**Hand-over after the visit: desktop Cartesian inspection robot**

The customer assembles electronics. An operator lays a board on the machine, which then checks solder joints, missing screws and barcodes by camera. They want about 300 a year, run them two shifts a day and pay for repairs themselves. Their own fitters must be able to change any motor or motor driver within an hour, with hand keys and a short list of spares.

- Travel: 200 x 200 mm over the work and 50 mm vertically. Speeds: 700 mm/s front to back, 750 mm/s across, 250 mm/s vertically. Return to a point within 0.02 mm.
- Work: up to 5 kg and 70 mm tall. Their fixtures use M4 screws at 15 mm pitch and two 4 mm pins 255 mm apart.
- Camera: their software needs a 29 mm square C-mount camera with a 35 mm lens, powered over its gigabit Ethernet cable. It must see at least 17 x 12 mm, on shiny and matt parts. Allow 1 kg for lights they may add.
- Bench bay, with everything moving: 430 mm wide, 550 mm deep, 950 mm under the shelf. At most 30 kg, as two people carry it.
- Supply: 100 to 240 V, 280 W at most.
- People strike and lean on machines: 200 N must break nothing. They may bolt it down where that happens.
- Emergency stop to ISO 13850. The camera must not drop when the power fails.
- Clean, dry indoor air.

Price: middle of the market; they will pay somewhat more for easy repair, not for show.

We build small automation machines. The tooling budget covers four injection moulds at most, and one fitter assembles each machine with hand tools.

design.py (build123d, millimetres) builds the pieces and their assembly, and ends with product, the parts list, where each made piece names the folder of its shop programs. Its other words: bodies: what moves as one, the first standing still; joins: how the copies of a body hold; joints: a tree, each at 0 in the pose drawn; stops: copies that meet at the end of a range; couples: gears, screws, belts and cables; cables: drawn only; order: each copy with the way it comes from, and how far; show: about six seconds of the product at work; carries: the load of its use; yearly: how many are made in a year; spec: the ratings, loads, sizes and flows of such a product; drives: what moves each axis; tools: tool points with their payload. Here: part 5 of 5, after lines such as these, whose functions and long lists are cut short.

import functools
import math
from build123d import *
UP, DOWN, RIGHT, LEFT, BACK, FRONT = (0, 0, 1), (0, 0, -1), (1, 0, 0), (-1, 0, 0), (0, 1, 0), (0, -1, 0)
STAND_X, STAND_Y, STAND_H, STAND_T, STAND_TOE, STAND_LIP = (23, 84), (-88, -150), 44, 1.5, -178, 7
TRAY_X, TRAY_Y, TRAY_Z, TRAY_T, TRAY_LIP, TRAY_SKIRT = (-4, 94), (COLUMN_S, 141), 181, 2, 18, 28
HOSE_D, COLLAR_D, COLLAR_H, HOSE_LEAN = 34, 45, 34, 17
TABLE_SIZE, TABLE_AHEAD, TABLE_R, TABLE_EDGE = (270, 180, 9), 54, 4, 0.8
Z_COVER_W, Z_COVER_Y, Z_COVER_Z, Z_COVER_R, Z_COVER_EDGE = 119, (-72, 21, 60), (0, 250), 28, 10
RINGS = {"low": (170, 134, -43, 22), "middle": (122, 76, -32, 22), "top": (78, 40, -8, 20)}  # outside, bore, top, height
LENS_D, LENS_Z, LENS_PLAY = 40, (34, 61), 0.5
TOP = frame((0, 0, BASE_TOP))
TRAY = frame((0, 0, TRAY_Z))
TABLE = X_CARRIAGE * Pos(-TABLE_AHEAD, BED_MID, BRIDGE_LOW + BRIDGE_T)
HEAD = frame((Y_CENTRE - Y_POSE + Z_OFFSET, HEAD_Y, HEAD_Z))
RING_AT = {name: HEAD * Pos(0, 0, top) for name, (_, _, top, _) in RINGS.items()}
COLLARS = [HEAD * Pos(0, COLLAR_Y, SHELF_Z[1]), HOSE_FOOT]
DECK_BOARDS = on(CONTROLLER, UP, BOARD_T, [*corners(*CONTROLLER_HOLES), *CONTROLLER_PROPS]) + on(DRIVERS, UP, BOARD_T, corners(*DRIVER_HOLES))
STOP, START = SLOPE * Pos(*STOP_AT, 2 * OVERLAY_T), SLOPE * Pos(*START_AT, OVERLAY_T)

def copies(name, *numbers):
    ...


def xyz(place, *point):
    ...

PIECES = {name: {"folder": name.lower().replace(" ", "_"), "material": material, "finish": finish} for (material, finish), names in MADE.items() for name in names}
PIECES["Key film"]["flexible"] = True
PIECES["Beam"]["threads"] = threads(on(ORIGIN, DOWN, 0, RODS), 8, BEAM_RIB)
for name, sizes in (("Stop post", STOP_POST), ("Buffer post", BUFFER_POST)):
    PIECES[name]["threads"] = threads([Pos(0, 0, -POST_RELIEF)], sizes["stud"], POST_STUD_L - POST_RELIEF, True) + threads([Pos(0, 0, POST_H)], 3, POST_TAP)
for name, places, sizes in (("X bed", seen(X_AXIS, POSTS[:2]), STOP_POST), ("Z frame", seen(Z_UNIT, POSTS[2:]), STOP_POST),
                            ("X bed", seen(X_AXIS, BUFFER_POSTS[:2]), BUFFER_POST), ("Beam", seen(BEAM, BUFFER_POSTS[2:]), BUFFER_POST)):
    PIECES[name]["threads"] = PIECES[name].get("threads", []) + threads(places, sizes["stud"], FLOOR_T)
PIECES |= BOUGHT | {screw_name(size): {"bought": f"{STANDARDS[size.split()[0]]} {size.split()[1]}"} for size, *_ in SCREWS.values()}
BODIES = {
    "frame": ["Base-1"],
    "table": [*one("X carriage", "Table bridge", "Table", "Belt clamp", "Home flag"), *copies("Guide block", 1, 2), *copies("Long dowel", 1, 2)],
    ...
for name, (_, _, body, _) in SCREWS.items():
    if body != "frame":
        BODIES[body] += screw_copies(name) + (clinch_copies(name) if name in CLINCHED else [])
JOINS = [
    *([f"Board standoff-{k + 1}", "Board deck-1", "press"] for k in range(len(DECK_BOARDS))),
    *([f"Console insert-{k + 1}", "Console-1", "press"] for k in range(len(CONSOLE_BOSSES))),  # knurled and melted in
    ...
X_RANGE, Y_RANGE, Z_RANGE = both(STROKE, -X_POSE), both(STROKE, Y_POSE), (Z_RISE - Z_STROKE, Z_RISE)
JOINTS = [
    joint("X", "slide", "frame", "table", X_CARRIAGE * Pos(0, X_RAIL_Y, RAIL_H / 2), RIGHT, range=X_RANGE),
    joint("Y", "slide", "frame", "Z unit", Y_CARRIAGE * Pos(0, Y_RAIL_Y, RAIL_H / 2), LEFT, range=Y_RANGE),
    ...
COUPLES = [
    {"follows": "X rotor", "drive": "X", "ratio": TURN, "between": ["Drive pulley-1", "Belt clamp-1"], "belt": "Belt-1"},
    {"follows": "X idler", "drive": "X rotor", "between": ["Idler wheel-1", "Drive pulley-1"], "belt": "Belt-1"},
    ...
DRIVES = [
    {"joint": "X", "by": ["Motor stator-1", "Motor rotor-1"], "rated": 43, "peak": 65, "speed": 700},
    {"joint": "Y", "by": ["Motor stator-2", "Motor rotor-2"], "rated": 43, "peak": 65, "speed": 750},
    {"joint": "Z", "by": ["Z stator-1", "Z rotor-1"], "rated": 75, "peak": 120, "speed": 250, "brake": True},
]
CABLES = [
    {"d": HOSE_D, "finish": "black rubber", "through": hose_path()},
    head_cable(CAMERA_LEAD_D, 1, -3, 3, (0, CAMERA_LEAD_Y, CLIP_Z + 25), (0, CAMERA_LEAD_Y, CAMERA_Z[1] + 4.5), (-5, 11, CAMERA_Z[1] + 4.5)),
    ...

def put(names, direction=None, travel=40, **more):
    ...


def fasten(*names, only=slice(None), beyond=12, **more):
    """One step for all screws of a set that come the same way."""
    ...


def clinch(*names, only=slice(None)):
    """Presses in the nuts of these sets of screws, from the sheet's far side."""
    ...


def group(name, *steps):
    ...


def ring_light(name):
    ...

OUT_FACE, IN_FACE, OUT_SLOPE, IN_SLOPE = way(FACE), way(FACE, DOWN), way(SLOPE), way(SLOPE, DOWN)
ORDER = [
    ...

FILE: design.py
    group("console", put("Console"), put(copies("Console insert", 1, 2, 3), IN_FACE), put("Face overlay", OUT_FACE), put("Slope overlay", OUT_SLOPE),
          put(["Pendant socket", "Serial socket"], IN_FACE, 70), put(copies("Jack screw", 1, 2, 3, 4), OUT_FACE),
          group("ports", put("Port board"), put(["Memory port", "Network port"], OUT_FACE)), put("@ports", IN_FACE, 70), *fasten("port board"),
          group("keys", put("Key frame"), put("Key board", IN_SLOPE), *fasten("key board"), put("Key film", OUT_SLOPE)), put("@keys", OUT_SLOPE),
          put("Stop disc", OUT_SLOPE), put(["Stop button", "Stop head"], OUT_SLOPE), put(["Start button", "Start cap"], OUT_SLOPE),
          put(["Stop nut", "Start nut"], path=[[28 * v for v in IN_SLOPE], [60 * v for v in IN_FACE]])),
    put("@console", OUT_FACE), *fasten("console"),
    group("electronics", put("Bottom plate"), *clinch("filter"), put(["Motor supply", "Logic supply", "Mains filter"], UP), *fasten("supply", "logic supply", "filter", "earth"),
          *(put(name, UP) for name in ("Tooth washer-1", "Earth lug-1", "Earth nut-1", "Earth lug-2", "Earth nut-2", "Earth lug-3", "Earth nut-3")),
          put(copies("Deck post", 1, 2, 3, 4), UP), *fasten("deck posts"),
          group("deck", put("Board deck"), put(copies("Board standoff", *range(1, len(DECK_BOARDS) + 1)), DOWN), put(["Controller board", *copies("Driver board", 1, 2, 3)], UP), *fasten("boards")),
          put("@deck", UP), *fasten("deck"),
          group("rear panel", put("Rear panel"), *clinch("rear panel", "fan", "inlet"), put(["Fan frame", "Fan rotor"], FRONT), *fasten("fan"), put("Mains inlet", BACK), *fasten("inlet"),
                put(["Serial socket-2", "IO socket"], FRONT), put(copies("Jack screw", 5, 6, 7, 8), BACK)),
          put("@rear panel", UP, 90), *fasten("rear panel")),
    put("@electronics", DOWN, 100), *fasten("bottom plate"), put(copies("Foot", 1, 2, 3, 4), DOWN), *fasten("feet"), put("Loop plug", BACK), *fasten("loop plug"),
    put("Stand", UP), *fasten("stand"), put("Table bridge", UP), *fasten("bridge"), put("Table", UP), *fasten("table"),
    group("head", put("Light plate"), *clinch("gusset feet"),
          *(group(f"hanger {k}", put(f"Ring hanger-{k}"), *clinch("hanger tops", only=slice(k - 1, k))) for k in (1, 2, 3, 4)),
          *(put(f"@hanger {k}", DOWN) for k in (1, 2, 3, 4)), *fasten("hanger tops"),
          ring_light("top"), put("@top light", DOWN), put("Coax body", UP), put(copies("Mirror wedge", 1, 2), UP), put("Half mirror", UP), put("Coax diffuser", UP),
          group("lamp", put("Heat sink"), put("Coax board", BACK)), put("@lamp", FRONT), *fasten("heat sink"), put("Coax lid", UP), *fasten("coax"),
          put([*copies("Cable bush", 1, 2, 3), "Long cable bush"], UP, 10),
          ring_light("low"), ring_light("middle"),
          group("lower lights", put("@middle light"), put(copies("Ring strap", 1, 2, 3, 4), UP), *fasten("strap tops"), put("@low light", DOWN), *fasten("strap feet")),
          put("@lower lights", DOWN), *fasten("hanger feet", beyond=45), put(["Right gusset", "Left gusset"], UP), *fasten("gusset feet"),
          group("camera unit", put("Head channel"), put("Lens guard", FRONT, 70), *fasten("lens guard"), put("Lens shelf", UP), *fasten("lens shelf"),
                group("camera", put("Camera"), put("Lens", DOWN)), put("@camera", UP, 60), put("Camera post", FRONT, 60), *fasten("camera post"),
                put("Camera plate", FRONT), *fasten("camera plate", "camera"),
                put("Cable clip", FRONT), put("Cable tab", RIGHT), put("Junction-2", FRONT), *fasten("clip", "tab", "light junction")),
          put("@camera unit", UP), *fasten("gussets")),
    put("@head", FRONT, 60), *fasten("head"),
    group("hose shelf", put("Hose shelf"), *clinch("bracket"), put("Hose collar-1", UP), *fasten("head collar", "head hose")), put("@hose shelf", FRONT, 70), *fasten("shelf"),
    put("Hose bracket", FRONT), *fasten("bracket"),
    put("Z cover", UP, Z_COVER_Z[1]), *fasten("Z cover"), put("Z cap", BACK, 60), *fasten("Z cap"),
]

product = {
    "name": "Benchtop Cartesian inspection robot",
    "yearly": 300,
    "pieces": PIECES, "bodies": BODIES, "joins": JOINS, "joints": JOINTS, "couples": COUPLES, "drives": DRIVES, "cables": CABLES, "order": ORDER,
    "stops": [{"joint": "stop", "at": 3.5, "between": ["Stop head-1", "Stop button-1"]}, {"joint": "start", "at": 2.5, "between": ["Start cap-1", "Start button-1"]}],
    "tools": [{"on": "Table-1", "at": xyz(TABLE, 0, 0, TABLE_SIZE[2]), "payload_kg": 5}, {"on": "Lens-1", "at": xyz(HEAD, 0, 0, LENS_Z[0]), "payload_kg": 1}],
    "carries": [{"on": ["Table-1"], "newtons": 50}],
    "show": [
        {"move": {"X": X_RANGE[0], "Y": Y_RANGE[0], "Z": Z_RANGE[1]}, "seconds": 1},
        {"move": {"start": 2.5}, "seconds": 0.2},
        {"move": {"start": 0, "X": -40, "Y": -130, "Z": 0}, "seconds": 1},
        {"light": True, "seconds": 0.3},
        {"move": {"Y": -10}, "seconds": 0.7},
        {"move": {"X": 20, "Z": Z_RANGE[0]}, "seconds": 0.6},
        {"move": {"Y": -130}, "seconds": 0.7},
        {"move": {"X": X_RANGE[1], "Y": -70}, "seconds": 0.7},
        {"move": {"X": 0, "Y": 0, "Z": 0}, "seconds": 0.8},
    ],
    "spec": {
        "size": [None, 434, 696], "grams": 26000, "volts": 230, "watts": 280,
        "loads": [{"on": name, "newtons": 200, "way": list(direction), "at": at} for name, direction, at in (  # a hand that strikes or leans
            ("Stop head-1", IN_SLOPE, xyz(STOP, 0, 0, 17)), ("Rear bracket-1", DOWN, xyz(TRAY, sum(TRAY_X) / 2, sum(TRAY_Y) / 2, 0)),
            ("Stand-1", DOWN, xyz(TOP, sum(STAND_X) / 2, sum(STAND_Y) / 2, STAND_H)), ("Low ring-1", RIGHT, xyz(RING_AT["low"], -RINGS["low"][0] / 2, 0, -10)),
            ("Hose collar-2", BACK, xyz(COLLARS[1], 0, -COLLAR_D / 2, COLLAR_H / 2)), ("Table-1", DOWN, xyz(TABLE, 10 - TABLE_SIZE[0] / 2, 0, TABLE_SIZE[2])))]},
}
